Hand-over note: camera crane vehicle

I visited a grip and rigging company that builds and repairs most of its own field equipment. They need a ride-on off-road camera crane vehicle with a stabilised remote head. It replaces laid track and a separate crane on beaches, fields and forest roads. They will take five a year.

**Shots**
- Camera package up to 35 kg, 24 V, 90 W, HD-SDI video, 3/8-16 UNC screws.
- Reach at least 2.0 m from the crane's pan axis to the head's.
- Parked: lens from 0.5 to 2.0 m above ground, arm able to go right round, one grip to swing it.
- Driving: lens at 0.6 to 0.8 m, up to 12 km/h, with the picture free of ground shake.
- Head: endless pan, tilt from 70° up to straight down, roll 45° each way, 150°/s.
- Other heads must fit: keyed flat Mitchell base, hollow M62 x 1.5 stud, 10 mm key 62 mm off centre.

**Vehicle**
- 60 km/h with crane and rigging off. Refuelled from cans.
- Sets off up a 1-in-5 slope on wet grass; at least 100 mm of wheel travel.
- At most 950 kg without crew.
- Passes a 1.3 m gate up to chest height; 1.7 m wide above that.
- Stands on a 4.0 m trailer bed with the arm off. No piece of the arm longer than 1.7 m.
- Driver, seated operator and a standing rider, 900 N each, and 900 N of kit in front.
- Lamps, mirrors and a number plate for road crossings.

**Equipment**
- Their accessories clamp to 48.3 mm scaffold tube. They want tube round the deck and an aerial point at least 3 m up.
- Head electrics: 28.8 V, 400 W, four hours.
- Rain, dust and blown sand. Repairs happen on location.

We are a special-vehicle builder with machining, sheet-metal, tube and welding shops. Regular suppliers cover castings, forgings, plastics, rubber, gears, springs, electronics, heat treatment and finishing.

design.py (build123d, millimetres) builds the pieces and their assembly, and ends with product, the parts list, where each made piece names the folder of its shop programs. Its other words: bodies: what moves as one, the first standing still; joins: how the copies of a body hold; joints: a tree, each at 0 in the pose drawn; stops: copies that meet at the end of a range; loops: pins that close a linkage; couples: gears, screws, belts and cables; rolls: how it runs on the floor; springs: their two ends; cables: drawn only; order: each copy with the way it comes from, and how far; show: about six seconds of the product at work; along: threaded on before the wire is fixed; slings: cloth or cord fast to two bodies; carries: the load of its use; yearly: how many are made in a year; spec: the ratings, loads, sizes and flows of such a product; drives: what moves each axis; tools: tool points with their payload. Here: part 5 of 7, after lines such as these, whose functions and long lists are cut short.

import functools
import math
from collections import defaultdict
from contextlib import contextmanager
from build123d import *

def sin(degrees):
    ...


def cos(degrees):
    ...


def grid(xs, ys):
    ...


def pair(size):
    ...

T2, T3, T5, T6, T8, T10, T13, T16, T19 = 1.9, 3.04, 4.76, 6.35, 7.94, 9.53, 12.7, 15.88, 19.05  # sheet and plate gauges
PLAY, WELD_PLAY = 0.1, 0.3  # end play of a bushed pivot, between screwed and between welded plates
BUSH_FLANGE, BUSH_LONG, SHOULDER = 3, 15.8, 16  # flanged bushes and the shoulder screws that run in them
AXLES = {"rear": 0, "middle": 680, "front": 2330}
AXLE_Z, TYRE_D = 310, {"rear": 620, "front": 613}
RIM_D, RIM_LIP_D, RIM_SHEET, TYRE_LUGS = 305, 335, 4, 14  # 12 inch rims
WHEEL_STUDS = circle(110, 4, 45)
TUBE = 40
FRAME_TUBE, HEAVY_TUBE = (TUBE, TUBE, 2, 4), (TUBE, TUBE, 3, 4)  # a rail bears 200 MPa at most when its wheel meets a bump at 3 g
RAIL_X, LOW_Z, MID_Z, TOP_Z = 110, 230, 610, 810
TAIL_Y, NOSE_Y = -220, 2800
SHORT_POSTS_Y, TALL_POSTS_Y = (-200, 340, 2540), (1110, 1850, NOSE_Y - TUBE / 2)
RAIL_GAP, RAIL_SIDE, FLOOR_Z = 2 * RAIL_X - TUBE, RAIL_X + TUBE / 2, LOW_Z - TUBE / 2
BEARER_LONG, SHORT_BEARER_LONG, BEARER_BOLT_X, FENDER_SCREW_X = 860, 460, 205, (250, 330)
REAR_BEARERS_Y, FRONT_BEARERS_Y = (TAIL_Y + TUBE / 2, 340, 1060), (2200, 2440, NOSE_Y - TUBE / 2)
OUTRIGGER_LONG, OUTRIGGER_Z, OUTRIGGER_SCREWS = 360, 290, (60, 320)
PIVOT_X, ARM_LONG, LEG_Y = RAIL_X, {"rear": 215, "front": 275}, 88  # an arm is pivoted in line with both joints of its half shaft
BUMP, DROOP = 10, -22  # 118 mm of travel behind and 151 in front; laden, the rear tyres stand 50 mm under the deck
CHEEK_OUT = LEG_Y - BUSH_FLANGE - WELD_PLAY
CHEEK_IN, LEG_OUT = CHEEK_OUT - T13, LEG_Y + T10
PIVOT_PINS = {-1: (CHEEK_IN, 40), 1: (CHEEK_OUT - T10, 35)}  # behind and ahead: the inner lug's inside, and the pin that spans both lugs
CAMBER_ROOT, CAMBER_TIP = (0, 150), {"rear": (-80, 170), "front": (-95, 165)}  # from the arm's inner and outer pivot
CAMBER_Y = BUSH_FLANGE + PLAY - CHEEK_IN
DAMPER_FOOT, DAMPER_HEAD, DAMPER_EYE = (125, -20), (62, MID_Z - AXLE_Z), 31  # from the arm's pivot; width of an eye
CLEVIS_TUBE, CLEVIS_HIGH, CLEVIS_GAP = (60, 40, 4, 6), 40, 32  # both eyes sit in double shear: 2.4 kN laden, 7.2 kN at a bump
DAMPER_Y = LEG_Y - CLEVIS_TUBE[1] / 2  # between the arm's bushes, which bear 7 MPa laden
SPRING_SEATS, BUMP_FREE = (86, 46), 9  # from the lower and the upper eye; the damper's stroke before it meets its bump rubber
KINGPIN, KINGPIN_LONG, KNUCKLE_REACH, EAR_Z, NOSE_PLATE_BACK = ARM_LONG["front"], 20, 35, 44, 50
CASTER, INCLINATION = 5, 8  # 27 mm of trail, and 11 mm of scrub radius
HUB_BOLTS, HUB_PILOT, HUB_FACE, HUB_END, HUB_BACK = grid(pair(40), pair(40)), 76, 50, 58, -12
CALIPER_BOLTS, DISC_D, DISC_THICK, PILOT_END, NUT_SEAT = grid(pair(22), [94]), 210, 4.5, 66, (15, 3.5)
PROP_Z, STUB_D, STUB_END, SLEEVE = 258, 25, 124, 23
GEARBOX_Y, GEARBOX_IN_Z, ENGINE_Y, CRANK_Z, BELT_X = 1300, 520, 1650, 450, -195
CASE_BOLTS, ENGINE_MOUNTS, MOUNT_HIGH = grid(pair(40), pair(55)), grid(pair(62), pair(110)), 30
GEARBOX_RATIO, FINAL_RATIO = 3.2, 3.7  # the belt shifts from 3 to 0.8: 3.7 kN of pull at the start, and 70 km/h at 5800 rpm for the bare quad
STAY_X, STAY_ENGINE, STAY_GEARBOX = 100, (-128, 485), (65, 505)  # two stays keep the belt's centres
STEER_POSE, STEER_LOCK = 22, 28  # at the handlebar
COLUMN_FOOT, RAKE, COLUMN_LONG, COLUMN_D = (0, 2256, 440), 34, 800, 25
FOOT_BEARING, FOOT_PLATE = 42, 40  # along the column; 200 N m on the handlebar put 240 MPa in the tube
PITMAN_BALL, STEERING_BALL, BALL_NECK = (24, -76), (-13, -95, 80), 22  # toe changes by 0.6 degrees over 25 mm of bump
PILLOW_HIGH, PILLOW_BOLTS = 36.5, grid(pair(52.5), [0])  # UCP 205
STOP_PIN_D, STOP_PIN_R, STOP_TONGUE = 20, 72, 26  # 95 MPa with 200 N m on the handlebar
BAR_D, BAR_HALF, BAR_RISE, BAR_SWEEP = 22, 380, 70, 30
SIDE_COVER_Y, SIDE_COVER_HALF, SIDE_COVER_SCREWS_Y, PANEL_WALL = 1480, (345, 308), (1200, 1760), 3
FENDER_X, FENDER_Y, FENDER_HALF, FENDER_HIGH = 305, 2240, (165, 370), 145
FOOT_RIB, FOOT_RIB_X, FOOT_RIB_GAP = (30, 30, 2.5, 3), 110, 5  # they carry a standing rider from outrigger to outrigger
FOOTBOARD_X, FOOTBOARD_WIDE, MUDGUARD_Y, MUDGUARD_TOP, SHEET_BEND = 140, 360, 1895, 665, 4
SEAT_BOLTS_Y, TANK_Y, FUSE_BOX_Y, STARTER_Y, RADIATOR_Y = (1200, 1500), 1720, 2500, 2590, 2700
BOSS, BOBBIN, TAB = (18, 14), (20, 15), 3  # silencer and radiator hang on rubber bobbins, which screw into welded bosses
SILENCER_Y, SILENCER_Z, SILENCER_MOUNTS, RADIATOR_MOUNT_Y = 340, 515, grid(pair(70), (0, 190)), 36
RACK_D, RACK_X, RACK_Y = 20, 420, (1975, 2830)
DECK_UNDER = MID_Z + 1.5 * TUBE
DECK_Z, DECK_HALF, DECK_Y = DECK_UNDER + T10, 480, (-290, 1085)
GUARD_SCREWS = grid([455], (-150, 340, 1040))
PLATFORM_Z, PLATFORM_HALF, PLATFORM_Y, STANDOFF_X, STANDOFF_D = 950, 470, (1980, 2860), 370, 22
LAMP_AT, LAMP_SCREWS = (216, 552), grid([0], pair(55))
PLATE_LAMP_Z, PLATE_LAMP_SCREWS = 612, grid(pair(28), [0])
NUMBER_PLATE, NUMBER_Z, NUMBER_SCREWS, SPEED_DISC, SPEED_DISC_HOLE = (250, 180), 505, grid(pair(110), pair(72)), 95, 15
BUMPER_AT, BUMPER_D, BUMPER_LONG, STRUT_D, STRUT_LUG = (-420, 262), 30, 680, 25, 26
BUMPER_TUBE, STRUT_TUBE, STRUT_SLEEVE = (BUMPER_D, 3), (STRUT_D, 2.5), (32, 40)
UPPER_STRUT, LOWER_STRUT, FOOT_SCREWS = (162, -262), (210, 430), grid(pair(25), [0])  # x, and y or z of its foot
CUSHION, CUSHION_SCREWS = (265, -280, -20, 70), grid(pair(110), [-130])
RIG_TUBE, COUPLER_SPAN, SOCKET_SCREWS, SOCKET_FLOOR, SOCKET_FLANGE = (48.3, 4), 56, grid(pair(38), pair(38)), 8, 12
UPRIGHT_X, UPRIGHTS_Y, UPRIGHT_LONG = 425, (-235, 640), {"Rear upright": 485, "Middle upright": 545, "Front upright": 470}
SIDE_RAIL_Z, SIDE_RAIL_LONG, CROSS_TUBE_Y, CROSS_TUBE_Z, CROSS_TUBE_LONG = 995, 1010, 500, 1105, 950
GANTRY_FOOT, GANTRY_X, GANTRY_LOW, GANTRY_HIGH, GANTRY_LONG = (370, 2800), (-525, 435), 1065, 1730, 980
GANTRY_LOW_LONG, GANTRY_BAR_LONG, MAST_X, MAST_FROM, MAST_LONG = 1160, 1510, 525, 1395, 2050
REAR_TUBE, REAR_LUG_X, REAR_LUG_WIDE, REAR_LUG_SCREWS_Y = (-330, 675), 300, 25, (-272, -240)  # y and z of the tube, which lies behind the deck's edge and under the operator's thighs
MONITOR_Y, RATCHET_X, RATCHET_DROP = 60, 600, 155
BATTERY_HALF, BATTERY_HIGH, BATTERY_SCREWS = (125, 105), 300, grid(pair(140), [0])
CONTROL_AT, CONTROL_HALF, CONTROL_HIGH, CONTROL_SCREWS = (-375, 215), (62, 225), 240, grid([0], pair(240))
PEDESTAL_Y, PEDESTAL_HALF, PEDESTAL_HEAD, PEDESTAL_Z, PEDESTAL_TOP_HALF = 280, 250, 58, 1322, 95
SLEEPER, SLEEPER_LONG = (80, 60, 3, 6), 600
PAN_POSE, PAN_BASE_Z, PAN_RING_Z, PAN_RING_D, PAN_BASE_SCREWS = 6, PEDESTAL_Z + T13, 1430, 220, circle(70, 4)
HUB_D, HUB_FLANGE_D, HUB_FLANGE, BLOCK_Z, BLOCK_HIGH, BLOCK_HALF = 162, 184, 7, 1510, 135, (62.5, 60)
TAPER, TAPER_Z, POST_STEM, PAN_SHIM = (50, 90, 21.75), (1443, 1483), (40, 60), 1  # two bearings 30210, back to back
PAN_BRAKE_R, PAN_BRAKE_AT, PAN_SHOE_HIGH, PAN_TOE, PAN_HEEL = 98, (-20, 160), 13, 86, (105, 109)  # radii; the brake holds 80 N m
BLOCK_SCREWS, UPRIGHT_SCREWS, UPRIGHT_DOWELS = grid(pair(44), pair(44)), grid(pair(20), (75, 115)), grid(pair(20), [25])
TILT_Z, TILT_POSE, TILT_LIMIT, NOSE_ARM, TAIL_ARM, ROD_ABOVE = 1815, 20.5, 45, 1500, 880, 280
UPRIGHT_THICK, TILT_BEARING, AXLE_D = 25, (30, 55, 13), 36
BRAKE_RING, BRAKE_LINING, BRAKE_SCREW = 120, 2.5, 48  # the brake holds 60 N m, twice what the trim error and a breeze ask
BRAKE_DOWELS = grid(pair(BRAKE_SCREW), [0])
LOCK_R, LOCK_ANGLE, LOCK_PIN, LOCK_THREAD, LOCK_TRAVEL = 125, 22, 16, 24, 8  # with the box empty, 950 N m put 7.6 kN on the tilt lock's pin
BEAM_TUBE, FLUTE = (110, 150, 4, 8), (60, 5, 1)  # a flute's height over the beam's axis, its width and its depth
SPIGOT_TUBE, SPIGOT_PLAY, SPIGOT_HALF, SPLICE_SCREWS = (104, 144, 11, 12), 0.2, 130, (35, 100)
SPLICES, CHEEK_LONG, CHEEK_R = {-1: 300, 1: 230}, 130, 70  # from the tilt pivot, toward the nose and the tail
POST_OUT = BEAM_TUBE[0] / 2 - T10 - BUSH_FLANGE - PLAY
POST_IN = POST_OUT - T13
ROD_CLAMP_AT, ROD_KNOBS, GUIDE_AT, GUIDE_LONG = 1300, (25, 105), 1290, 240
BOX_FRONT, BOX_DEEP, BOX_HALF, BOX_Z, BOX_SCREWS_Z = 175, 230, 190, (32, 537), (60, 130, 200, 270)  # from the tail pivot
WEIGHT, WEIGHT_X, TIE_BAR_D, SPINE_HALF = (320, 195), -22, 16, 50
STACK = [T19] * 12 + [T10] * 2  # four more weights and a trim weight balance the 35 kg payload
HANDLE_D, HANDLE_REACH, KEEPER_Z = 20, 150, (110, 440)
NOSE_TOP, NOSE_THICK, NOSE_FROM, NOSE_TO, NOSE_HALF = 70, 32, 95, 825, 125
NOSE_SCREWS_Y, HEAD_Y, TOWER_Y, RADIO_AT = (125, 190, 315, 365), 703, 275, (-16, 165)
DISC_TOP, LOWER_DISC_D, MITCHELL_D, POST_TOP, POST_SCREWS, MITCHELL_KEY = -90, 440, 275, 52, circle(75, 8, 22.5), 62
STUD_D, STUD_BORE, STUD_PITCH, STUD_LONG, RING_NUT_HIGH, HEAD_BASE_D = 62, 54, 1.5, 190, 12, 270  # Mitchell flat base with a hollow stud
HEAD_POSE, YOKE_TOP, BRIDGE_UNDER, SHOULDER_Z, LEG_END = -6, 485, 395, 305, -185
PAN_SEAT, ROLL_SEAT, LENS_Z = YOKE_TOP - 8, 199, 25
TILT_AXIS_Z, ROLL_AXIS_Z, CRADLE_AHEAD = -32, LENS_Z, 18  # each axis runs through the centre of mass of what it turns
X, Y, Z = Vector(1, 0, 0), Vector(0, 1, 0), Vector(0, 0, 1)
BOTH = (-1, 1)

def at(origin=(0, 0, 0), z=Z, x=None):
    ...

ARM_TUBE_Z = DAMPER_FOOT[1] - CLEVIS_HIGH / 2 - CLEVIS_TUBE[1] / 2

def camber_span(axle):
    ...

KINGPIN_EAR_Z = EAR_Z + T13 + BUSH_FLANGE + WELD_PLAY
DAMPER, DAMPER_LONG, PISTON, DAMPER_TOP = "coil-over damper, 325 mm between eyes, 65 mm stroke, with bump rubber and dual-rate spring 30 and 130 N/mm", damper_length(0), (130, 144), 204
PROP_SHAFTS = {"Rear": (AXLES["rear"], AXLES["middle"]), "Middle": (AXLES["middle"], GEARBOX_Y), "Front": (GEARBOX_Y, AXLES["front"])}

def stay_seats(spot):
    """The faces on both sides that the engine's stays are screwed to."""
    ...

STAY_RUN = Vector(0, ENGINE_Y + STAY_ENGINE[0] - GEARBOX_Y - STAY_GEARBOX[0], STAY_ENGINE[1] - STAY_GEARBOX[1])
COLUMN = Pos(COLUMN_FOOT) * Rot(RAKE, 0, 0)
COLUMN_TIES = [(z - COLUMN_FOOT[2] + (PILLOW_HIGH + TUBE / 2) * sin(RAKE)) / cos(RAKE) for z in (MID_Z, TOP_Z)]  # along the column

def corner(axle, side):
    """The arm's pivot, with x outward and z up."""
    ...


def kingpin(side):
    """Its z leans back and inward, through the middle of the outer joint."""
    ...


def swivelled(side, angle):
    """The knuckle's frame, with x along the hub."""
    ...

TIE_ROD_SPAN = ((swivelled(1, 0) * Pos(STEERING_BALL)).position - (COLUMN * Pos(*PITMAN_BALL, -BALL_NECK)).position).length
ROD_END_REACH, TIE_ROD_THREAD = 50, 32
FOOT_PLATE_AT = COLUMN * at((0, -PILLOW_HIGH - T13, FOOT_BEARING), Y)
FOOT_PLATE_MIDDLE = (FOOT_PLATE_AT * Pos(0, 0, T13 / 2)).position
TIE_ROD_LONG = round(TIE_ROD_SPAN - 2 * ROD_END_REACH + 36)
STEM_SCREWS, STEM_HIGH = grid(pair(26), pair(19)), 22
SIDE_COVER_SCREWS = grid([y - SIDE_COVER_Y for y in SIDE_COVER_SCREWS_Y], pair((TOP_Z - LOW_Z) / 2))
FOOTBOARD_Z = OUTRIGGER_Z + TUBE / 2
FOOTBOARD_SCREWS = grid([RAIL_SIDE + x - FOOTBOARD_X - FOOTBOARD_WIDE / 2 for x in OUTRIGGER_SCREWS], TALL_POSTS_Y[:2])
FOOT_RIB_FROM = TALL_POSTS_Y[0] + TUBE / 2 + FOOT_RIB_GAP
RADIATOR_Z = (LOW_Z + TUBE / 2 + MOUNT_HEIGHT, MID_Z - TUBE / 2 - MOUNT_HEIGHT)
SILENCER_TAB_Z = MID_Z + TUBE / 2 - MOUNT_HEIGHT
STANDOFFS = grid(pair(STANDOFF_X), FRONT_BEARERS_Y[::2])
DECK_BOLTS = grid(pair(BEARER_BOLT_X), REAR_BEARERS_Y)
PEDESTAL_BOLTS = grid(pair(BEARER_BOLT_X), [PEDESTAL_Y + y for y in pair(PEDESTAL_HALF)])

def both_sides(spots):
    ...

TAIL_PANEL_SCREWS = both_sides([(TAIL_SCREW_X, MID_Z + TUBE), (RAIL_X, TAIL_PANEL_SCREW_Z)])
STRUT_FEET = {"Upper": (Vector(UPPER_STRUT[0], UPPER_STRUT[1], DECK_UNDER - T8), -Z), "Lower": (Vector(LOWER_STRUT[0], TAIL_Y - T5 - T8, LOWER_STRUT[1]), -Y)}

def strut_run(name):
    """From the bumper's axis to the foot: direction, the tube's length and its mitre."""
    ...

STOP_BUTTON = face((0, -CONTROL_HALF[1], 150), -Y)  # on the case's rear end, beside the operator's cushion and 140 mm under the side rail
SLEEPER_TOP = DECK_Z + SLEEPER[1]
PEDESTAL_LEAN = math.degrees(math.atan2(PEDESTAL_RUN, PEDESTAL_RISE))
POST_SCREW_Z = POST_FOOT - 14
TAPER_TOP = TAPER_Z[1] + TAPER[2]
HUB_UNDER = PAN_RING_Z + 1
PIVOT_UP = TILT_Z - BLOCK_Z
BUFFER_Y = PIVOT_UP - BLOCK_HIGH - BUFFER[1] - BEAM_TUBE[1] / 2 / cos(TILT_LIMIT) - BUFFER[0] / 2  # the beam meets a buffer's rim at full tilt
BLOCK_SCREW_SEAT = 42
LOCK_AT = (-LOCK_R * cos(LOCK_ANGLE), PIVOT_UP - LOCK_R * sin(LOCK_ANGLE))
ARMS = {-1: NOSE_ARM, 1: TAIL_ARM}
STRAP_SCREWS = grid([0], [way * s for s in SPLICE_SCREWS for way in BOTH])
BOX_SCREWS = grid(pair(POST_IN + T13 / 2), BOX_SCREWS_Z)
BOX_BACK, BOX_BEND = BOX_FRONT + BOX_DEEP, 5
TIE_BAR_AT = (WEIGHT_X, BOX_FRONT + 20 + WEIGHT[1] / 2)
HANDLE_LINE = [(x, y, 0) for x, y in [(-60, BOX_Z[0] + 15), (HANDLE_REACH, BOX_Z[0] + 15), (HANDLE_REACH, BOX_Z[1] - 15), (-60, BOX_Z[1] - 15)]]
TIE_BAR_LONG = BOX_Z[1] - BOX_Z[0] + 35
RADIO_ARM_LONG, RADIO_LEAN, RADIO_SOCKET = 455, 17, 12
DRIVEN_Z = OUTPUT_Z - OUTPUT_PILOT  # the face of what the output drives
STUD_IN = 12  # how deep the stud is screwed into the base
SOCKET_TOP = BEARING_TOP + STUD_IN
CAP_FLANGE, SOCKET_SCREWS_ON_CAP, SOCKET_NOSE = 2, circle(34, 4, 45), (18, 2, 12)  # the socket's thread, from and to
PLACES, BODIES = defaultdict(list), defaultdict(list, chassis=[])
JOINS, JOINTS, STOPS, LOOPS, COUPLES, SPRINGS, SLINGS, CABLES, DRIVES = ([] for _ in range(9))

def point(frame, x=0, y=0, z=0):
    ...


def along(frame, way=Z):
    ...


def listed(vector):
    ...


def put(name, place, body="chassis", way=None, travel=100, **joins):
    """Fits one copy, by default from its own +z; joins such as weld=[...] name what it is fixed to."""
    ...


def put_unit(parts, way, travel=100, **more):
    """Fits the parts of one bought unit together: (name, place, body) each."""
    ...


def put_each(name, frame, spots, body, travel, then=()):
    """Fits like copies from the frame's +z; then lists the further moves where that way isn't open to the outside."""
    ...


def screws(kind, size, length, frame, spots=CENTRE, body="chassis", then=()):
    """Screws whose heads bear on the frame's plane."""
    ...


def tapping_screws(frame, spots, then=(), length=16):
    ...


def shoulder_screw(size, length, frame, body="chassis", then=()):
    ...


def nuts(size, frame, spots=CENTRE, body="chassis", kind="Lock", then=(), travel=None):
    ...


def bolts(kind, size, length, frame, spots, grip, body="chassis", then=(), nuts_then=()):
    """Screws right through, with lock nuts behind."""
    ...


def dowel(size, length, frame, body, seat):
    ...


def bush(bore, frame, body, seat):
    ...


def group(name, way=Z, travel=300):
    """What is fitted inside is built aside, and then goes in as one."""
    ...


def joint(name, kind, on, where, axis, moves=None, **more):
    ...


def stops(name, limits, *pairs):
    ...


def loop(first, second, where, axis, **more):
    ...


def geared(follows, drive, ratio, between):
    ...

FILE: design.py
def cable(diameter, finish, *runs):
    """A cable along runs of (body, frame, corners); each corner is rounded as far as its legs allow."""
    corners = [(body, point(frame, *corner)) for body, frame, corners in runs for corner in corners]
    legs = [b - a for (_, a), (_, b) in zip(corners, corners[1:])]
    room = [leg.length * (0.9 if k in (0, len(legs) - 1) else 0.5) for k, leg in enumerate(legs)]
    through = [(*corners[0], legs[0])]
    for k, (body, corner) in enumerate(corners[1:-1]):
        reach = min(*room[k:k + 2], 25 * diameter)
        for leg, side in zip(legs[k:k + 2], BOTH):
            spot = corner + leg.normalized() * side * reach
            if (spot - through[-1][1]).length > 0.3:
                through.append((body, spot, leg))
    through.append((*corners[-1], legs[-1]))
    CABLES.append({"d": diameter, "finish": finish, "through": [[body, listed(spot), listed(way.normalized())] for body, spot, way in through]})


def coil(radius, turns, rise, start=0, stretch=1):
    """Corners of a coil about z, six to a turn; stretch draws it out along y."""
    return [(radius / cos(30) * cos(start + 60 * k), stretch * radius / cos(30) * sin(start + 60 * k), rise * k / 6) for k in range(round(6 * turns) + 1)]


GROUND = Location()


def lengthwise(x, y, z):
    """A tube that runs forward from there, with its x across the vehicle."""
    return at((x, y, z), Y, X)


def crosswise(x, y, z, way=1):
    """A tube that runs across from there, with its y upright."""
    return at((x, y, z), X * way, Y * way)


def lay_frame():
    """MIG welded in a jig, then powder coated."""
    rail_start, half = SHORT_POSTS_Y[0] - TUBE / 2, TUBE / 2
    plate = put("Engine plate", Pos(0, 0, FLOOR_Z - T5))
    low = {s: put("Lower rail", lengthwise(s * RAIL_X, rail_start, LOW_Z), way=Z, weld=plate) for s in BOTH}
    for y in AXLES.values():
        put("Drive plate", Pos(0, y, FLOOR_Z - T5), way=-Z, weld=low.values())
    deck, front, seat, tabs = {}, {}, {}, []
    (behind, rear_pin), (ahead, front_pin) = PIVOT_PINS.values()
    for s in BOTH:
        for axle, lug_y in grid(AXLES, (-behind - rear_pin - WELD_PLAY, ahead, ahead + front_pin + WELD_PLAY - T10)):
            put("Pivot lug", standing(corner(axle, s), s, lug_y, T10), way=Z, weld=low[s])
        links = [put("Link post", standing(corner(axle, s), s, -CHEEK_OUT, T13), way=Z, weld=low[s]) for axle in AXLES]
        tabs.append(put("Column foot tab", at(FOOT_PLATE_MIDDLE + X * (s * RAIL_GAP / 2 - T10 * (s < 0)), X), way=-Y, weld=links[2]))
        short = [put("Short post", Pos(s * RAIL_X, y, LOW_Z + half), weld=low[s]) for y in SHORT_POSTS_Y]
        tall = [put("Tall post", Pos(s * RAIL_X, y, LOW_Z + half), weld=low[s]) for y in TALL_POSTS_Y]
        deck[s] = put("Deck rail", lengthwise(s * RAIL_X, TAIL_Y, MID_Z), way=Z, weld=[*short[:2], *links[:2], tall[0]])
        front[s] = put("Front rail", lengthwise(s * RAIL_X, TALL_POSTS_Y[1] + half, MID_Z), way=X * s, weld=[short[2], links[2], *tall[1:]])
        seat[s] = put("Seat rail", lengthwise(s * RAIL_X, TALL_POSTS_Y[0] - half, TOP_Z), way=Z, weld=tall)
        for y, post in zip(TALL_POSTS_Y[:2], tall):
            put("Outrigger", crosswise(s * RAIL_SIDE, y, OUTRIGGER_Z, s), weld=post)
        for axle, lug_y in grid(AXLES, (-CLEVIS_GAP / 2 - T10, CLEVIS_GAP / 2)):
            place = at((s * (PIVOT_X + DAMPER_HEAD[0]), AXLES[axle] + DAMPER_Y + lug_y, AXLE_Z + DAMPER_HEAD[1]), Y, X * s)
            put("Damper lug", place, way=X * s, weld=(front if axle == "front" else deck)[s])
        for z, way, rail in ((LOW_Z + half, Z, low[s]), (MID_Z - half, -Z, front[s])):
            put("Mount boss", at((s * RAIL_X, RADIATOR_Y + RADIATOR_MOUNT_Y, z), way), way=X * s, weld=rail)
    put("Column foot plate", FOOT_PLATE_AT, way=Z, travel=600, weld=tabs)
    for height, rails in zip(COLUMN_TIES, (front, seat)):
        tie = put("Column tie", COLUMN * at((-RAIL_GAP / 2, -PILLOW_HIGH - half, height), X, Z), way=Z, weld=rails.values())
        for x, _ in PILLOW_BOLTS:
            put("Crush tube", COLUMN * at((x, -PILLOW_HIGH - TUBE, height), Y), travel=TUBE + 5, weld=tie)
        if rails is front:
            angle = STEER_LOCK + math.degrees(math.asin((STOP_TONGUE + STOP_PIN_D) / 2 / STOP_PIN_R))
            pins = [put("Stop pin", COLUMN * at((s * STOP_PIN_R * sin(angle), -STOP_PIN_R * cos(angle), height - half), -Z), travel=30, weld=tie) for s in BOTH]
    for name, length, places in (("Bearer", BEARER_LONG, REAR_BEARERS_Y), ("Pedestal bearer", SHORT_BEARER_LONG, [PEDESTAL_Y + y for y in pair(PEDESTAL_HALF)])):
        for y in places:
            bearer = put(name, crosswise(-length / 2, y, MID_Z + TUBE), way=Z, weld=deck.values())
            for x in pair(BEARER_BOLT_X):
                put("Crush tube", Pos(x, y, MID_Z + half), weld=bearer)
            for x in [x for x, from_silencer in SILENCER_MOUNTS if SILENCER_Y + from_silencer == y]:
                put("Mount boss", at((x, y, MID_Z + half), -Z), weld=bearer)
    bearers = [put("Bearer", crosswise(-BEARER_LONG / 2, y, TOP_Z + TUBE), way=Z, weld=seat.values()) for y in FRONT_BEARERS_Y]
    return pins, bearers


STEERING = COLUMN * Rot(0, 0, STEER_POSE)


def pitman_ball(side):
    return point(STEERING, side * PITMAN_BALL[0], PITMAN_BALL[1], -BALL_NECK)


def steering_ball(frame, side):
    x, y, z = STEERING_BALL
    return point(frame, x, side * y, z)


def knuckle(side):
    """The knuckle's frame, steered as far as the tie rod puts it."""
    low, high = 0, 45
    for _ in range(40):
        angle = (low + high) / 2
        span = (steering_ball(swivelled(side, angle), side) - pitman_ball(side)).length
        low, high = (angle, high) if (span - TIE_ROD_SPAN) * side < 0 else (low, angle)
    return swivelled(side, angle)


def build_of(axle):
    """The middle axle is built like the rear one."""
    return "front" if axle == "front" else "rear"


def stub_axle(axle, side):
    """The middle of the outer joint, with x along the hub."""
    return knuckle(side) if axle == "front" else corner(axle, side) * Pos(ARM_LONG["rear"], 0, 0)


def standing(frame, side, y, thick):
    """A plate across the vehicle, from y forward, with its x outward and its y upright."""
    return at(point(frame) + Y * (y + thick * (side > 0)), -Y * side, X * side)


def corner_name(axle, side):
    return f"{axle} {'left' if side < 0 else 'right'}"


OUTWARD = at(z=X, x=Y)  # turns a piece's z along a corner's x, and its y upright


def side_cover(side):
    """On the outside of the rails, with its y upright."""
    return at((side * RAIL_SIDE, SIDE_COVER_Y, (LOW_Z + TOP_Z) / 2), X * side, Y * side)


def lay_driveline():
    """From the rear forward: each unit comes in from the side, and slides back onto the shaft before it."""
    slide_in = [Y * SLEEVE, Z * 60, Y * 35, Z * 65, X * 1100]
    shaft = at((0, 0, PROP_Z), Y, X)
    joint("prop shaft", "hinge", "chassis", (0, 0, PROP_Z), Y)
    for axle, y in (("rear", AXLES["rear"]), ("middle", AXLES["middle"]), ("gearbox", GEARBOX_Y), ("front", AXLES["front"])):
        here = Pos(0, y, 0)
        if axle == "gearbox":
            _, output, lay, gear_in = put_unit([("Gearbox case", here, "chassis"), ("Gearbox output", here * shaft, "prop shaft"), ("Gearbox layshaft", here, "layshaft"),
                                                ("Gearbox input", at((0, y, GEARBOX_IN_Z), -X), "gearbox input")], [slide_in[0], Z * 45, X * 600])
            joint("layshaft", "hinge", "chassis", (0, y, GEARBOX_IN_Z - 100), Z)
            joint("gearbox input", "hinge", "chassis", (0, y, GEARBOX_IN_Z), X)
            geared("layshaft", "gearbox input", 1, [lay, gear_in])
            geared("prop shaft", "layshaft", 1 / GEARBOX_RATIO, [output, lay])
        else:
            unit, build, crown = "Front" if axle == "front" else "Final", build_of(axle).capitalize(), f"{axle} crown wheel"
            parts = {"case": (f"{unit} drive case", here, "chassis"), "prop shaft": (f"{unit} drive input", here * shaft, "prop shaft"),
                     crown: ("Front crown wheel" if axle == "front" else "Final drive output", at((0, y, AXLE_Z), X), crown)}
            trains = []
            for side in BOTH:
                name = corner_name(axle, side)
                train = [("Front drive output", at((0, y, AXLE_Z), X * side), f"{name} output")] * (axle == "front")
                train += [(f"{build} half shaft", corner(axle, side) * OUTWARD, f"{name} half shaft"), (f"{build} outer joint", stub_axle(axle, side) * OUTWARD, f"{name} wheel")]
                parts |= {part[2]: part for part in train}
                trains.append([crown, *[part[2] for part in train]])
            copies = dict(zip(parts, put_unit(parts.values(), slide_in)))
            for body in [body for body in parts if body.endswith(("crown wheel", "output"))]:
                joint(body, "hinge", "chassis", (0, y, AXLE_Z), X)
            geared(crown, "prop shaft", 1 / FINAL_RATIO, [copies[crown], copies["prop shaft"]])
            for train in trains:
                for driver, follower in zip(train, train[1:]):
                    geared(follower, driver, 1, [copies[follower], copies[driver]])
        screws("Cap", 10, 20, at((0, y, FLOOR_Z - T5), -Z), CASE_BOLTS)
        for name, (start, _) in PROP_SHAFTS.items():
            if start == y:
                put(f"{name} prop shaft", Pos(0, y + STUB_END - SLEEVE + 0.5, 0) * shaft, "prop shaft", Y, NOSE_Y - y)
    with group("engine", [Z * 45, X * 600]):
        engine, crank = put_unit([("Engine", Pos(0, ENGINE_Y, 0), "chassis"), ("Crankshaft", at((0, ENGINE_Y, CRANK_Z), -X), "crankshaft")], Z)
        for x, y in ENGINE_MOUNTS:
            put("Engine mount", Pos(x, ENGINE_Y + y, FLOOR_Z), way=-Z, travel=25)
    screws("Cap", 8, 16, at((0, ENGINE_Y, FLOOR_Z - T5), -Z), ENGINE_MOUNTS)
    for side, seat in zip(BOTH, stay_seats(STAY_GEARBOX)):
        stay = at(seat.origin + Y * GEARBOX_Y, X * side, STAY_RUN)
        put("Engine stay", stay)
        screws("Cap", 10, 25, stay * Pos(0, 0, T6), grid((0, STAY_RUN.length), [0]))
    joint("crankshaft", "hinge", "chassis", (0, ENGINE_Y, CRANK_Z), X)
    put("Belt guard", side_cover(-1), travel=400)
    pulleys = []
    for name, body, y, z in (("Drive clutch", "crankshaft", ENGINE_Y, CRANK_Z), ("Driven clutch", "gearbox input", GEARBOX_Y, GEARBOX_IN_Z)):
        pulleys.append(put(name, at((BELT_X, y, z), -X), body))
        screws("Cap", 10, 25, at((BELT_X - 40, y, z), -X), body=body)
    belt = put("Drive belt", at((BELT_X, ENGINE_Y, CRANK_Z), -X, (0, GEARBOX_Y - ENGINE_Y, GEARBOX_IN_Z - CRANK_Z)), way="wound")
    COUPLES.append({"follows": "gearbox input", "drive": "crankshaft", "between": pulleys, "belt": belt})
    DRIVES.append({"joint": "crankshaft", "by": [engine, crank], "rated": 34, "peak": 40, "speed": 5800 * 6})


def lay_hub(seat, carrier, wheel):
    put_unit([("Hub bearing", seat, carrier), ("Hub flange", seat, wheel)], along(seat), 120)
    for x, y in HUB_BOLTS:
        screws("Cap", 10, 20, seat * at((0, 0, -T10), -Z), [(x, y)], carrier, [along(seat, Y) * math.copysign(150, -y), along(seat, X) * math.copysign(400, x)])


def lay_arm(axle, side, arm):
    pivot, out, long = corner(axle, side), X * side, ARM_LONG[build_of(axle)]
    with group(arm, [out * 45, -Z * 70, out * 400]):
        tube = put("Arm tube", lengthwise(*(point(pivot, DAMPER_FOOT[0], 0, ARM_TUBE_Z) - Y * LEG_Y)), arm)
        legs = [put("Front arm leg" if axle == "front" else "Arm leg", standing(pivot, side, y, T10), arm, Y * end, weld=tube) for end, y in zip(BOTH, (-LEG_OUT, LEG_Y))]
        put("Damper clevis", Pos(point(pivot, DAMPER_FOOT[0], 0, DAMPER_FOOT[1] - CLEVIS_HIGH / 2) + Y * DAMPER_Y), arm, Z, weld=[tube, legs[1]])
        for end, leg in zip(BOTH, legs):
            for bore, x in ((12, 0), (16, long)):
                bush(bore, at(point(pivot, x) + Y * end * LEG_Y, -Y * end), arm, leg)
    for end, (inside, pin) in PIVOT_PINS.items():  # a spanner holds the nut beside the boot, and the screw is run into it
        nuts(10, at(point(pivot) + Y * end * inside, -Y * end), then=[Z * 70, out * 600], travel=1)
        shoulder_screw(12, pin, at(point(pivot) + Y * end * (inside + pin + WELD_PLAY), Y * end), then=[Z * 70, out * 600])


def lay_upright(axle, side, upright, wheel):
    """The rear upright carries its hub, and the front one the kingpin's bushes."""
    build, out = build_of(axle), X * side
    centre = corner(axle, side) * Pos(ARM_LONG[build], 0, 0)
    with group(upright, [out * 90, out * 20 + Y * (16 * side), out * 400] if axle == "front" else out, 400):
        if axle == "front":
            plate = put("Arm nose plate", centre * Pos(-NOSE_PLATE_BACK, 0, 0) * OUTWARD, upright)
            for end, y in zip(BOTH, (-CHEEK_OUT, CHEEK_IN)):
                put("Kingpin cheek", standing(centre, side, y, T13), upright, Y * end, weld=plate)
            put("Camber horn", standing(centre, side, CAMBER_Y + T10 + BUSH_FLANGE + PLAY, T13), upright, -out, weld=plate)
            for end, name in zip(BOTH, ("Lower kingpin ear", "Kingpin ear")):
                lug = put(name, kingpin(side) * at((0, 0, end * KINGPIN_EAR_Z), Z * end), upright, out, weld=plate)
                bush(16, kingpin(side) * at((0, 0, end * KINGPIN_EAR_Z), -Z * end), upright, lug)
        else:
            plate = put("Hub plate", centre * Pos(KNUCKLE_REACH, 0, 0) * OUTWARD, upright)
            for name, y in (("Tall hub cheek", -CHEEK_OUT), ("Hub cheek", CHEEK_IN)):
                put(name, standing(centre, side, y, T13), upright, -out, weld=plate)
            lay_hub(centre * Pos(KNUCKLE_REACH + T10, 0, 0) * OUTWARD, upright, wheel)
    for end in BOTH:
        shoulder_screw(16, KINGPIN_LONG, at(point(centre) + Y * end * (CHEEK_OUT + KINGPIN_LONG), Y * end), upright, [out * 400])


def lay_camber_link(axle, side, link, upright):
    """Both its pins go in from ahead, but for the one in a front upright's horn."""
    build, out, pivot = build_of(axle), X * side, corner(axle, side)
    span, root = camber_span(build), pivot * Pos(CAMBER_ROOT[0], 0, CAMBER_ROOT[1])
    eyes = [(point(root), 1, "chassis"), (point(root, span.X, 0, span.Y), -1 if axle == "front" else 1, upright)]
    middle = CAMBER_Y + T10 / 2
    with group(link, [Z * 50, out * 600]):
        bar_ = put(f"{build.capitalize()} camber link", standing(root, side, CAMBER_Y, T10) * Rot(0, 0, math.degrees(math.atan2(span.Y, span.X))), link)
        for eye, way, _ in eyes:
            bush(16, at(eye + Y * (middle - way * T10 / 2), -Y * way), link, bar_)
    for eye, way, body in eyes:
        shoulder_screw(16, SHOULDER, at(eye + Y * (middle + way * (SHOULDER - T10 / 2 - BUSH_FLANGE - PLAY)), Y * way), body, [Z * 50, out * 600])
    joint(link, "hinge", "chassis", eyes[0][0] + Y * middle, Y)
    loop(link, upright, eyes[1][0] + Y * middle, Y)


def lay_corner(axle, side):
    name, pivot, centre = corner_name(axle, side), corner(axle, side), stub_axle(axle, side)
    arm, upright, wheel, out = f"{name} arm", f"{name} upright", f"{name} wheel", X * side
    carrier = f"{name} knuckle" if axle == "front" else upright
    seat = centre * Pos(KNUCKLE_REACH + T10, 0, 0) * OUTWARD
    lay_arm(axle, side, arm)
    lay_upright(axle, side, upright, wheel)
    lay_camber_link(axle, side, f"{name} camber link", upright)
    joint(upright, "hinge", arm, point(centre), Y)
    joint(f"{name} half shaft", "hinge", arm, point(pivot), X)
    if axle == "front":
        leaning = centre * Rot(0, -INCLINATION, 0)
        with group(carrier, along(leaning, X), 150):
            plate = put("Knuckle plate", seat * Pos(0, 0, -T10), carrier)
            for end, lug in zip(BOTH, ("Lower knuckle ear", "Knuckle ear")):
                put(lug, leaning * at((0, 0, end * EAR_Z), Z * end), carrier, -along(seat), weld=plate)
            put("Steering arm", centre * at((0, 0, STEERING_BALL[2] - BALL_NECK - T10 * (side > 0)), Z * side), carrier, -along(seat), weld=plate)
        for end in BOTH:
            shoulder_screw(16, KINGPIN_LONG, leaning * at((0, 0, end * (EAR_Z + T13 + KINGPIN_LONG)), Z * end), carrier)
        lay_hub(seat, carrier, wheel)
        joint(carrier, "hinge", upright, point(centre), along(leaning))
    put("Axle nut", seat * Pos(0, 0, HUB_END), wheel, travel=30)
    foot, head = (point(pivot, x, 0, z) + Y * DAMPER_Y for x, z in (DAMPER_FOOT, DAMPER_HEAD))
    strut, body, rod = at(foot, head - foot), f"{name} damper", f"{name} damper rod"
    swung_in = {"at": listed(foot), "axis": listed(Y * side), "angle": (head - foot).get_angle(Z)}
    tube, piston, _, spring = put_unit([("Damper body", strut, body), ("Damper rod", strut, rod), ("Bump rubber", strut, rod), ("Damper spring", strut, body)],
                                            [Z * 45, Y * 30 + out * 15, Z * 100, out * 400], turn=swung_in)
    shoulder_screw(12, 50, at(foot + Y * (50 - CLEVIS_TUBE[1] / 2), Y), arm)
    nuts(10, at(foot - Y * CLEVIS_TUBE[1] / 2, -Y), body=arm, then=[Z * 190, out * 600], travel=17)
    shoulder_screw(12, 50, at(head + Y * (CLEVIS_GAP / 2 + T10), Y))
    nuts(10, at(head - Y * (CLEVIS_GAP / 2 + T10), -Y), then=[-Z * 60, out * 600])
    joint(arm, "hinge", "chassis", point(pivot), -Y * side, range=[DROOP, BUMP], holds_by=[tube, piston])
    joint(body, "hinge", arm, foot, Y)
    joint(rod, "slide", body, foot, along(strut))
    loop("chassis", rod, head, Y)
    stops(arm, (DROOP, BUMP), (tube, piston), (tube, piston))
    SPRINGS.append({"copy": spring, "from": [body, listed(point(strut, z=SPRING_SEATS[0]))], "to": [rod, listed(point(strut, z=DAMPER_LONG - SPRING_SEATS[1]))]})
    put("Brake disc", seat * Pos(0, 0, HUB_FACE), wheel)
    put("Brake caliper", seat, carrier, along(seat, Y), 60)
    screws("Cap", 8, 25, seat * at((0, 0, -T10), -Z, -X), CALIPER_BOLTS, carrier, [Z * 130, out * 600])
    joint(wheel, "hinge", carrier, point(seat), along(seat) * side)
    return name, seat


def lay_wheel(name, seat):
    kind, wheel = "Front" if name.startswith("front") else "Rear", f"{name} wheel"
    _, tyre = put_unit([(f"{kind} rim", seat, wheel), (f"{kind} tyre", seat, wheel)], along(seat), 300)
    put_each("Wheel nut", seat * Pos(0, 0, HUB_FACE + DISC_THICK + RIM_SHEET), WHEEL_STUDS, wheel, 25)
    put("Hub cap", seat * Pos(0, 0, PILOT_END), wheel, travel=30, press=next(copy for copy in BODIES[wheel] if copy.startswith("Hub flange")))
    return [wheel, tyre]


def lay_tie_rod(side):
    name, carrier = f"{corner_name('front', side)} tie rod", f"{corner_name('front', side)} knuckle"
    inner, outer, up = pitman_ball(side), steering_ball(knuckle(side), side), along(knuckle(side))
    way = (outer - inner).normalized()
    with group(name, [Z * 12 - Y * 60, X * side * 700]):
        put("Tie rod", at((inner + outer) / 2 - way * (TIE_ROD_LONG / 2), way), name)
        for centre, stud, toward, body in ((inner, along(COLUMN), way, "steering"), (outer, -up, -way, carrier)):
            nuts(12, at(centre + toward * (ROD_END_REACH + 6), -toward), body=name, kind="Thin")
            put_unit([("Tie rod end", at(centre, stud - toward * stud.dot(toward), toward), name), ("Rod end ball", at(centre, stud), body)], -toward, 25)
    screws("Cap", 10, 45, at(outer + up * 10, up), body=carrier, then=[-Y * 60, X * side * 400])
    joint(name, "ball", "steering", inner, way)
    loop(name, carrier, outer, up, type="ball")


def lay_steering(pins):
    limits, up = (-STEER_LOCK - STEER_POSE, STEER_LOCK - STEER_POSE), along(COLUMN)
    joint("steering", "hinge", "chassis", COLUMN_FOOT, up, range=limits, holds_by="hand")
    for side in BOTH:
        lay_tie_rod(side)

    def pillow_block(height, way=up):
        _, insert = put_unit([("Pillow block", COLUMN * Pos(0, 0, height), "chassis"), ("Pillow insert", COLUMN * Pos(0, 0, height), "steering")], way, COLUMN_LONG)
        JOINS.append([insert, column, "clamp"])

    with group("column", [along(COLUMN, Y) * 90, up * 900]):
        column = put("Steering column", STEERING, "steering")
        tongue = put("Stop tongue", STEERING * Pos(0, 0, COLUMN_TIES[0] - TUBE / 2 - 26), "steering", travel=COLUMN_LONG, weld=column)
        pillow_block(FOOT_BEARING, -up)  # it waits up the tube, under a wet cloth, while the pitman arm is welded on
        put("Pitman arm", STEERING, "steering", -up, weld=column)
        for height in COLUMN_TIES:
            pillow_block(height)
    for x, y in PILLOW_BOLTS:
        screws("Cap", 10, 25, COLUMN * at((0, 15 - PILLOW_HIGH, FOOT_BEARING), Y), [(x, y)], then=[up * 90, X * math.copysign(700, x)])
    for height in COLUMN_TIES:  # the three blocks are lined up on the column before their screws are tightened
        bolts("Cap", 10, 70, COLUMN * at((0, 15 - PILLOW_HIGH, height), Y), PILLOW_BOLTS, TUBE + 15)
    for side in BOTH:
        screws("Cap", 10, 55, at(pitman_ball(side) + up * (BALL_NECK + T10), up), body="steering", then=[X * side * 30 - Y * 80, X * side * 600])
        nuts(10, at(pitman_ball(side) - up * 10, -up), body="steering", then=[X * side * 16, -Y * 120, X * side * 600])
    stops("steering", limits, (tongue, pins[0]), (tongue, pins[1]))
    return column


HANDLE_GRIPS = {}


def lay_handlebar(column):
    stem = STEERING * Pos(0, 0, COLUMN_LONG + STEM_HIGH)
    put("Handlebar stem", stem, "steering", clamp=column)
    bar_ = put("Handlebar", stem, "steering")
    put("Stem cap with lamp pod", stem, "steering")
    screws("Cap", 6, 30, stem * Pos(0, 0, 16), STEM_SCREWS, "steering")
    upright = Rot(-RAKE, 0, 0)
    for side, name, turn in ((-1, "Short mirror", 40), (1, "Long mirror", -42)):
        grip = stem * Pos(side * (BAR_HALF - 150), -BAR_SWEEP, BAR_RISE) * upright
        HANDLE_GRIPS[side] = grip * at(z=X * side, x=Y)
        put("Grip with brake lever", HANDLE_GRIPS[side], "steering", travel=160, clamp=bar_)
        put(name, grip * Pos(side * 14, 0, 34) * Rot(0, 0, turn), "steering", travel=20)


def lay_front_frame(bearers):
    """Welded to the frame with the rest."""
    for x, y in STANDOFFS:
        put("Platform standoff", Pos(x, y, TOP_Z + 1.5 * TUBE), weld=bearers[FRONT_BEARERS_Y.index(y)])
    put("Front rack", Pos(0, 0, TOP_Z + 1.5 * TUBE + RACK_D / 2), weld=bearers)
    put("Front bumper", at((0, NOSE_Y + RACK_D / 2, 0), -Y), way=Y, weld=bearers[-1])


def lay_bodywork():
    rail_top = MID_Z + TUBE / 2
    put_each("Bobbin", at((0, SILENCER_Y, rail_top - BOSS[1]), -Z, -X), SILENCER_MOUNTS, "chassis", 15)
    with group("exhaust", [-Z * 20, -Y * 900]):
        silencer = put("Silencer", Pos(0, SILENCER_Y, 0))
        put("Tail pipe", at(z=X), way=-Y, travel=40, weld=silencer)
    screws("Cap", 6, 10, at((0, SILENCER_Y, SILENCER_TAB_Z - TAB), -Z, -X), SILENCER_MOUNTS)
    flanges = [(side, at((side * RAIL_X, RADIATOR_Y + RADIATOR_MOUNT_Y, z), way)) for side in BOTH for z, way in zip(RADIATOR_Z, (Z, -Z))]
    for side, flange in flanges:
        put("Bobbin", flange * Pos(0, 0, -BOBBIN[1]), way=[along(flange) * 15, X * side * 600])
    put("Radiator", Pos(0, RADIATOR_Y, 0), way=X, travel=500)
    for side, flange in flanges:
        screws("Cap", 6, 10, flange * Pos(0, 0, TAB), then=[X * side * 600])
    put("Air box", at((0, ENGINE_Y + 115, CRANK_Z + 220), Y, -X), way=[Y * 50, -Z * 180, Y * 70, X * 600], clamp="Engine-1")
    units = {"Starter battery": STARTER_Y, "Fuse box": FUSE_BOX_Y}
    for name, y in units.items():
        put(name, Pos(0, y, rail_top), way=X, travel=600)
    for side in BOTH:
        tapping_screws(Pos(side * RAIL_X, 0, rail_top + 3), grid([0], units.values()), [X * side * 600])
    seat_top = TOP_Z + TUBE / 2
    put("Seat", Pos(0, 0, seat_top))
    put("Fuel tank", Pos(0, TANK_Y, seat_top), way=X, travel=500)
    screws("Cap", 6, 12, at((0, 0, seat_top - FRAME_TUBE[2]), -Z, -X), grid(pair(RAIL_X), (*SEAT_BOLTS_Y, TANK_Y)))
    for side, name in zip(BOTH, ("Left fender", "Right fender")):
        cover = side_cover(side) * Pos(0, 0, T2 * (side < 0))  # the left one lies on the belt guard
        put("Side cover", cover, travel=400)
        tapping_screws(cover * Pos(0, 0, PANEL_WALL), SIDE_COVER_SCREWS)
        board = Pos(side * (FOOTBOARD_X + FOOTBOARD_WIDE / 2), 0, FOOTBOARD_Z)
        with group(f"footboard {side + 2}", X * side, 400):  # TIG welded
            sheet = put("Footboard", board)
            for x in pair(FOOT_RIB_X):
                put("Foot rib", board * lengthwise(x, FOOT_RIB_FROM, -FOOT_RIB[1] / 2), way=-Z, weld=sheet)
        tapping_screws(board * Pos(0, 0, T3), FOOTBOARD_SCREWS)
        put(name, Pos(side * FENDER_X, FENDER_Y, seat_top - FENDER_HIGH), way=X * side, travel=450)
        tapping_screws(at((0, 0, seat_top - PANEL_WALL), -Z, -X), grid([-side * x for x in FENDER_SCREW_X], FRONT_BEARERS_Y[:2]), [-Z * FENDER_HIGH, X * side * 500])


def lay_decks():
    put("Rear deck", Pos(0, 0, DECK_UNDER), way=[Z * 10, -Y * 1400])
    bolts("Sunk", 8, 65, Pos(0, 0, DECK_Z), DECK_BOLTS, T10 + TUBE)
    put("Cushion", Pos(0, 0, DECK_Z))
    screws("Button", 6, 20, at((0, 0, DECK_UNDER), -Z, -X), CUSHION_SCREWS)
    put("Battery case", Pos(0, PEDESTAL_Y, DECK_Z))
    screws("Button", 6, 12, Pos(0, PEDESTAL_Y, DECK_Z + 4), BATTERY_SCREWS)
    put("Control case", Pos(*CONTROL_AT, DECK_Z))
    screws("Button", 6, 12, Pos(*CONTROL_AT, DECK_Z + 4), CONTROL_SCREWS)
    put("Stop button", Pos(*CONTROL_AT, DECK_Z) * Location(STOP_BUTTON), travel=25)
    platform = put("Front platform", Pos(0, 0, PLATFORM_Z - T8))
    screws("Sunk", 8, 20, Pos(0, 0, PLATFORM_Z), STANDOFFS)
    case, _ = put_unit([("Tool case", Pos(-290, 2290, PLATFORM_Z), "chassis"), ("Tool case lid", Pos(-290, 2290, PLATFORM_Z + 145), "chassis")], Z)
    JOINS.append([case, platform, "rests"])
    put("Kit bag", Pos(-150, 2595, PLATFORM_Z), rests=platform)

    panel = at((0, TAIL_Y, 0), -Y)
    with group("tail panel", -Y):
        sheet = put("Tail panel", panel)
        for x, z in both_sides([LAMP_AT]):
            put("Grommet", panel * at((x, z, 0), -Z), travel=10, press=sheet)
            put("Tail lamp", panel * Pos(x, z, T5))
            screws("Button", 5, 12, panel * at((x, z, 0), -Z), LAMP_SCREWS)
        put("Grommet", panel * at((0, PLATE_LAMP_Z, 0), -Z), travel=10, press=sheet)
        put("Plate lamp", panel * Pos(0, PLATE_LAMP_Z, T5))
        screws("Button", 5, 12, panel * at((0, PLATE_LAMP_Z, 0), -Z), PLATE_LAMP_SCREWS)
    tapping_screws(panel * Pos(0, 0, T5), TAIL_PANEL_SCREWS)
    number = panel * Pos(0, NUMBER_Z, T5)
    put("Number plate", number)
    screws("Button", 4, 6, number * Pos(0, 0, T2), NUMBER_SCREWS[1:])
    put("Speed disc", number * Pos(*NUMBER_SCREWS[0], T2) * Pos(-SPEED_DISC_HOLE, 0))
    screws("Button", 4, 8, number * Pos(0, 0, 2 * T2), NUMBER_SCREWS[:1])
    feet = []
    with group("rear frame", -Y):  # TIG welded
        bumper = put("Rear bumper", crosswise(-BUMPER_LONG / 2, *BUMPER_AT))
        for name, (foot, normal) in STRUT_FEET.items():
            way, length, _ = strut_run(name)
            for side in BOTH:
                centre, place = Vector(side * foot.X, *BUMPER_AT), at((side * foot.X, foot.Y, foot.Z), normal)
                lug = put("Strut lug", at(centre - X * (STRUT_D + 7) / 2, X, way.cross(X)), way=X * side, travel=300, weld=bumper)
                tube = put(f"{name} strut", at(centre + way * STRUT_LUG, way, way.cross(X)), weld=lug)
                for along_tube in (1, *[150] * (name == "Upper" and side > 0), *[length - STRUT_SLEEVE[1] - 10] * (name == "Upper")):
                    put("Strut sleeve", at(centre + way * (STRUT_LUG + along_tube), way), travel=length, weld=tube)
                put("Strut foot", place * Pos(0, 0, -T8), way=-normal, weld=tube)
                feet.append((name, side, place))
    for name, side, place in feet:
        if name == "Upper":
            screws("Cap", 6, 16, place, FOOT_SCREWS)
        else:
            bolts("Cap", 6, 25, place, FOOT_SCREWS, T8 + T5, nuts_then=[X * side * 600])
    with group("rear tube", -Y):  # TIG welded
        rear_tube = put("Cross tube", crosswise(-CROSS_TUBE_LONG / 2, *REAR_TUBE))
        for side in BOTH:
            put("Rear tube lug", at((side * REAR_LUG_X - REAR_LUG_WIDE / 2, *REAR_TUBE), X), way=X * side, travel=300, weld=rear_tube)
    screws("Cap", 6, 25, at((0, 0, DECK_UNDER - T16), -Z, -X), grid(pair(REAR_LUG_X), REAR_LUG_SCREWS_Y))


def lay_guards():
    for side, name in zip(BOTH, ("Left arch guard", "Right arch guard")):
        put(name, GROUND, way=X * side, travel=150)
        screws("Button", 6, 10, at((0, 0, DECK_UNDER - T3), -Z, -X), [(-side * x, y) for x, y in GUARD_SCREWS], then=[-Z * 20, -Y * 1500])  # between the rear tube and the tyres


def upright(name, x, y, z):
    socket = put("Tube socket", Pos(x, y, z))
    screws("Cap", 8, 20, Pos(x, y, z + SOCKET_FLANGE), SOCKET_SCREWS)
    return put(name, Pos(x, y, z + SOCKET_FLOOR), clamp=socket)


def coupler(centre, first, toward, way=None, travel=1200, **joins):
    """A coupler on a tube along first, whose other jaw lies toward the second tube."""
    return put("Coupler", at(centre, first, toward), way=way, travel=travel, **joins)

def lay_rigging():
    rail_x, cross_y = UPRIGHT_X - COUPLER_SPAN, UPRIGHTS_Y[1] + COUPLER_SPAN
    carriers, middles = [], []
    for side in BOTH:
        posts = [upright(name, side * UPRIGHT_X, y, DECK_Z) for name, y in zip(UPRIGHT_LONG, UPRIGHTS_Y)]
        with group(f"side rail {side + 2}", Z, 400):
            rail = put("Side rail", lengthwise(side * rail_x, DECK_Y[0], SIDE_RAIL_Z))
            carriers.append(coupler((side * rail_x, CROSS_TUBE_Y, SIDE_RAIL_Z), Y, Z, clamp=rail))
            if side > 0:
                put("Monitor", Pos(rail_x, MONITOR_Y, SIDE_RAIL_Z), way=-Y, travel=500, clamp=rail)
            for post, y, end in zip(posts, UPRIGHTS_Y, BOTH):
                coupler((side * UPRIGHT_X, y, SIDE_RAIL_Z), Z, -X * side, Y * end, 150, clamp=[post, rail])
        middles.append(coupler((side * UPRIGHT_X, UPRIGHTS_Y[1], CROSS_TUBE_Z), Z, Y, clamp=posts[1]))
    put("Cross tube", crosswise(-CROSS_TUBE_LONG / 2, CROSS_TUBE_Y, SIDE_RAIL_Z + COUPLER_SPAN), travel=1000, clamp=carriers)
    put("Cross tube", crosswise(-CROSS_TUBE_LONG / 2, cross_y, CROSS_TUBE_Z), travel=1000, clamp=middles)

    x, y = GANTRY_FOOT
    low_y, upright_y, bar_y = (y + k * COUPLER_SPAN for k in (1, 2, 3))
    posts = [upright("Front upright", side * x, y, PLATFORM_Z) for side in BOTH]
    with group("gantry foot", Z, 450):
        foot = put("Gantry foot tube", crosswise(-GANTRY_LOW_LONG / 2, low_y, GANTRY_LOW))
        for side, post in zip(BOTH, posts):
            coupler((side * x, y, GANTRY_LOW), Z, Y, X * side, 300, clamp=[post, foot])
        holders = [coupler((gx, upright_y, GANTRY_LOW), Z, -Y, X * side, 300, clamp=foot) for side, gx in zip(BOTH, GANTRY_X)]
    highs, gantry_top = [], GANTRY_LOW - 50 + GANTRY_LONG
    for gx, holder, spare in zip(GANTRY_X, holders, (Y, -Y)):
        post = put("Gantry upright", Pos(gx, upright_y, GANTRY_LOW - 50), clamp=holder)
        highs.append(coupler((gx, upright_y, GANTRY_HIGH), Z, Y, clamp=post))
        coupler((gx, upright_y, gantry_top - 30), Z, spare, clamp=post)
    crossbar = put("Gantry bar", crosswise(-GANTRY_BAR_LONG / 2, bar_y, GANTRY_HIGH), travel=1400, clamp=highs)
    holder = coupler((MAST_X, upright_y, GANTRY_HIGH), Z, Y, X, 300, clamp=crossbar)
    put("Mast", Pos(MAST_X, upright_y, MAST_FROM), travel=400, clamp=holder)


PEDESTAL = Pos(0, PEDESTAL_Y, 0)
PAN = PEDESTAL * Rot(0, 0, PAN_POSE)
BEAM = PAN * Pos(0, 0, TILT_Z) * Rot(TILT_POSE, 0, 0)
ENDS = {end: Pos(point(BEAM, y=end * arm)) * Rot(0, 0, PAN_POSE + 90 - 90 * end) for end, arm in ARMS.items()}  # level, with y pointing away from the fork
NOSE, TAIL = ENDS[-1], ENDS[1]
ACROSS = along(PAN, X)
RADIO = NOSE * Pos(*RADIO_AT, NOSE_TOP + RADIO_ARM_LONG) * Rot(0, -RADIO_LEAN, 0) * Pos(-RADIO_SOCKET, 0, 42)
HEAD_BASE_Z = DISC_TOP - T8 - T16 - SOCKET_TOP
HEAD = NOSE * Pos(0, HEAD_Y, HEAD_BASE_Z - DRIVEN_Z - PAN_SEAT) * Rot(0, 0, 180 + HEAD_POSE)
HEAD_SOCKET = NOSE * Pos(0, HEAD_Y, HEAD_BASE_Z + SOCKET_TOP - STUD_IN + STUD_LONG + CAP_FLANGE)
CRADLE = HEAD * Pos(0, -CRADLE_AHEAD, 0)


def lay_pedestal():
    with group("pedestal", Z, 400):  # MIG welded
        sleepers = {-PEDESTAL_HALF: put("Pedestal sleeper", PEDESTAL * crosswise(-SLEEPER_LONG / 2, -PEDESTAL_HALF, DECK_Z + SLEEPER[1] / 2), way=-Y)}
        ties = [put("Pedestal tie", PEDESTAL * lengthwise(x, SLEEPER[0] / 2 - PEDESTAL_HALF, DECK_Z + SLEEPER[1] / 2), weld=sleepers.values()) for x in pair(PEDESTAL_HALF)]
        sleepers[PEDESTAL_HALF] = put("Pedestal sleeper", PEDESTAL * crosswise(-SLEEPER_LONG / 2, PEDESTAL_HALF, DECK_Z + SLEEPER[1] / 2), way=Y, weld=ties)
        for x, y in grid(pair(BEARER_BOLT_X), sleepers):
            put("Long crush tube", PEDESTAL * Pos(x, y, DECK_Z), weld=sleepers[y])
        legs = [put("Pedestal leg", PEDESTAL * Pos(x, y, SLEEPER_TOP) * Rot(0, 0, math.degrees(math.atan2(-y, -x))) * Rot(0, PEDESTAL_LEAN, 0), way=Z, weld=sleepers[y])
                for x, y in grid(pair(PEDESTAL_HALF), pair(PEDESTAL_HALF))]
        put("Pedestal top", PEDESTAL * Pos(0, 0, PEDESTAL_Z), weld=legs)
    for x, y in PEDESTAL_BOLTS:
        bolts("Cap", 10, 130, Pos(0, 0, SLEEPER_TOP), [(x, y)], SLEEPER[1] + T10 + TUBE, nuts_then=[X * math.copysign(600, x)])


def lay_pan_unit():
    with group("pan base"):
        base = put("Pan base", PEDESTAL)
        post = put("Pan post", PEDESTAL, press=base)
        screws("Cap", 16, 40, PEDESTAL * at((0, 0, POST_SCREW_Z), -Z))
    screws("Cap", 10, 30, PEDESTAL * at((0, 0, PEDESTAL_Z), -Z), PAN_BASE_SCREWS, then=[-Z * 170, -Y * 700])

    def taper_bearing(place):
        cup, cone = put_unit([("Taper bearing cup", place, "jib pan"), ("Taper bearing cone", place, "chassis")], along(place), 40)
        JOINS.extend([[cup, hub, "press"], [cone, post, "press"]])
    with group("pan hub"):
        hub = put("Pan hub", PAN, "jib pan")
        taper_bearing(PAN * at((0, 0, TAPER_Z[0] + TAPER[2]), -Z))
        put("Pan seal", PAN * Pos(0, 0, HUB_UNDER + 1), "jib pan", -Z, press=hub)
    taper_bearing(PAN * Pos(0, 0, TAPER_Z[1]))
    put("Pan shim", PEDESTAL * Pos(0, 0, TAPER_TOP - PAN_SHIM))
    put("Pan cap", PEDESTAL * Pos(0, 0, TAPER_TOP))
    screws("Cap", 12, 25, PEDESTAL * Pos(0, 0, TAPER_TOP + 8))
    for angle in PAN_BRAKE_AT:
        seat = PEDESTAL * Rot(0, 0, angle) * Pos(PAN_BRAKE_R, 0, PAN_RING_Z)
        shoe = put("Pan brake shoe", seat)
        put("Pan brake lever", seat * Pos(0, 0, PAN_SHOE_HIGH) * Rot(0, 0, 80), travel=35)
    # The two brakes hold three times what the trim error and a wind of 6 m/s ask; in more wind, and on the road, the box is strapped down.
    # Parked, the jib pans all round once its nose is raised over the rigging; the leads' loops give it a turn each way, and the crew swings it back the way it came.
    joint("jib pan", "hinge", "chassis", point(PAN, z=BLOCK_Z), Z, holds_by=[shoe, hub], after={"tilt lock": LOCK_TRAVEL, "jib tilt": -TILT_POSE - 24})


def lay_fork():
    base = PAN * Pos(0, 0, BLOCK_Z)
    fork_block = put("Fork block", base, "jib pan")
    screws("Cap", 10, 60, base * Pos(0, 0, BLOCK_SCREW_SEAT), BLOCK_SCREWS, "jib pan")
    buffers = [put("Tilt buffer", base * Pos(0, y, BLOCK_HIGH), "jib pan", travel=20) for y in pair(BUFFER_Y)]
    for side in BOTH:
        flank = base * at((side * BLOCK_HALF[0], 0, 0), X * side, Y * side)
        for x, y in UPRIGHT_DOWELS:
            dowel(8, 24, flank * Pos(x, y, -12), "jib pan", fork_block)
        with group(f"upright {side + 2}", along(flank), 60):
            post = put("Left upright" if side < 0 else "Right upright", flank, "jib pan")
            seat = flank * Pos(0, PIVOT_UP, 0)
            outer, inner = put_unit([("Tilt bearing outer ring", seat, "jib pan"), ("Tilt bearing inner ring", seat, "jib tilt")], -along(flank), 20)
            JOINS.extend([[outer, post, "press"], [inner, "Tilt axle-1", "press"]])
            for x, y in BRAKE_DOWELS:
                dowel(6, 16, seat * at((x, y, 9), -Z), "jib pan", post)
            rubbed = seat * Pos(0, 0, BEAM_TUBE[0] / 2 - BLOCK_HALF[0])
            put("Brake plate", rubbed * Pos(0, 0, BRAKE_LINING), "jib pan", -along(flank), 20)
            ring = put("Brake ring", rubbed, "jib pan", -along(flank), 20)
        screws("Cap", 8, 30, flank * Pos(0, 0, UPRIGHT_THICK - 9), UPRIGHT_SCREWS, "jib pan")
        screws("Button", 8, 10, flank * Pos(0, PIVOT_UP, UPRIGHT_THICK), body="jib pan")  # it closes the hole through which the axle is pressed out
        tip = rubbed * Pos(0, -BRAKE_SCREW, BRAKE_LINING + T5)
        if side > 0:  # the lever squeezes the beam against the left ring, which its set screw has brought up to it
            put("Tilt brake lever", tip * Pos(0, 0, 32) * Rot(0, 0, 70), "jib pan", travel=35)
            lock = flank * Pos(*LOCK_AT, UPRIGHT_THICK)
            plunger = put_unit([("Tilt lock body", lock, "jib pan"), ("Tilt lock pin", lock, "tilt lock")], ACROSS, 40)
        else:
            screws("Set", 8, 25, tip * Pos(0, 0, 25), body="jib pan")
            with group("centre section", ACROSS, 200):
                section = put("Centre section", BEAM * lengthwise(0, -SPLICES[-1], 0), "jib tilt")
                sleeve = put("Axle sleeve", BEAM * at(z=X), "jib tilt", travel=120, weld=section)
                put("Lock sector", BEAM * at((BEAM_TUBE[0] / 2, 0, 0), X), "jib tilt", weld=section)
                put("Tilt axle", BEAM * at(z=X), "jib tilt", travel=150, press=sleeve)
    limits = (-TILT_LIMIT - TILT_POSE, TILT_LIMIT - TILT_POSE)
    # The lock pins the jib level to load it, to change the camera and for transit. While anyone is on the saddle, its pin stays in the sector's slot.
    # It is drawn back and rested only with the quad parked and the saddle empty, or with the box swung clear of it.
    joint("tilt lock", "slide", "jib pan", point(lock), ACROSS, range=[0, LOCK_TRAVEL], holds_by=plunger)
    stops("tilt lock", (0, LOCK_TRAVEL), plunger, plunger)
    # On level ground the head comes down at about 33 degrees; the rest of the travel is for shots over a bank.
    joint("jib tilt", "hinge", "jib pan", point(BEAM), ACROSS, range=limits, holds_by=[ring, section], after={"tilt lock": LOCK_TRAVEL})
    stops("jib tilt", limits, (section, buffers[1]), (section, buffers[0]))


END_BODIES = {-1: "nose", 1: "weight box"}


def lay_beam(end):
    splice, cheek_x = BEAM * lengthwise(0, end * SPLICES[end], 0), BEAM_TUBE[0] / 2 - T10
    outward = along(BEAM, Y) * end
    put("Beam spigot", splice * Pos(0, 0, -SPIGOT_HALF), "jib tilt", outward, 150)
    with group(f"{END_BODIES[end]} section", outward, 200):
        section = put("Nose section" if end < 0 else "Tail section", at(point(splice), outward, ACROSS), "jib tilt")
        for side in BOTH:
            place = BEAM * at((side * cheek_x, end * ARMS[end], 0), X * side, Y * end)
            cheek = put("Beam cheek", place, "jib tilt", outward, weld=section)
            if end < 0:
                put("Cable guide", BEAM * at((side * BEAM_TUBE[0] / 2, -GUIDE_AT, 30), X * side, Y * side) * Rot(0, 0, -side * TILT_POSE), "jib tilt", weld=section)
            bush(16, place * at(z=-Z), "jib tilt", cheek)
    above, below = (BEAM * at((0, end * SPLICES[end], side * BEAM_TUBE[1] / 2), Z * side) for side in (1, -1))
    put("Splice strap", above, "jib tilt")
    screws("Button", 8, 25, above * Pos(0, 0, T10), STRAP_SCREWS, "jib tilt")
    screws("Button", 8, 16, below, STRAP_SCREWS, "jib tilt")


def pin_end(end):
    body = END_BODIES[end]
    for side in BOTH:
        shoulder_screw(16, SHOULDER, ENDS[end] * at((side * (POST_OUT + SHOULDER), 0, 0), X * side), body)
    joint(body, "hinge", "jib tilt", point(ENDS[end]), ACROSS)


def end_plates(end, name):
    """The plain plate stands on the left, where the rod's pin goes in."""
    sides = {-end: name, end: f"Tapped {name.lower()}"}
    return [put(sides[side], ENDS[end] * at((POST_IN if side > 0 else -POST_OUT, 0, 0), X), END_BODIES[end], -Z if end < 0 else -along(TAIL, Y)) for side in BOTH]


def lay_weight_box():
    body, back = "weight box", along(TAIL, Y)
    handles = {side: TAIL * at((side * (BOX_HALF + HANDLE_D / 2), BOX_BACK, 0), X) for side in BOTH}
    with group(body, back):  # MIG welded
        floor = put("Box end", TAIL * Pos(0, 0, BOX_Z[0]), body)
        shell = put("Box shell", TAIL, body, weld=floor)
        spine = put("Box spine", TAIL * at((0, BOX_FRONT + T3, 0), Y, -X), body, weld=[shell, floor])
        put("Box end", TAIL * Pos(0, 0, BOX_Z[1] - T5), body, weld=[shell, spine])
        tubes = [put("Box handle", place, body, ACROSS * side, weld=shell) for side, place in handles.items()]
        for side, z in grid(BOTH, KEEPER_Z):
            put("Strap loop", TAIL * at((side * BOX_HALF - T5 * (side < 0), BOX_BACK, z), X), body, ACROSS * side, weld=shell)
        end_plates(1, "Tail plate")
        screws("Button", 6, 25, TAIL * at((0, BOX_FRONT + T3 + T10, 0), Y, -X), BOX_SCREWS, body)
    for tube, place in zip(tubes, handles.values()):
        for end in (HANDLE_LINE[0], HANDLE_LINE[-1]):
            put("Tube plug", place * at(end, -X), body, travel=15, press=tube)
    pin_end(1)


def lay_weights():
    """The jib is pinned level meanwhile. To add a plate, the quick nut is freed and the tie bar drawn down through the stack."""
    body, centre = "weight box", TAIL * Pos(*TIE_BAR_AT)
    floor, back = BOX_Z[0] + T5, along(TAIL, Y) * 400
    for k, thick in enumerate(STACK):
        put("Weight" if thick == T19 else "Trim weight", centre * Pos(0, 0, floor + sum(STACK[:k])), body, back, back.length)
    put("Quick nut", centre * Pos(0, 0, floor + sum(STACK)), body, [Z * 5, back])
    put("Tie bar", centre * Pos(0, 0, BOX_Z[1] + 12), body, -Z, TIE_BAR_LONG)
    nuts(TIE_BAR_D, centre * at((0, 0, BOX_Z[0]), -Z), body=body)
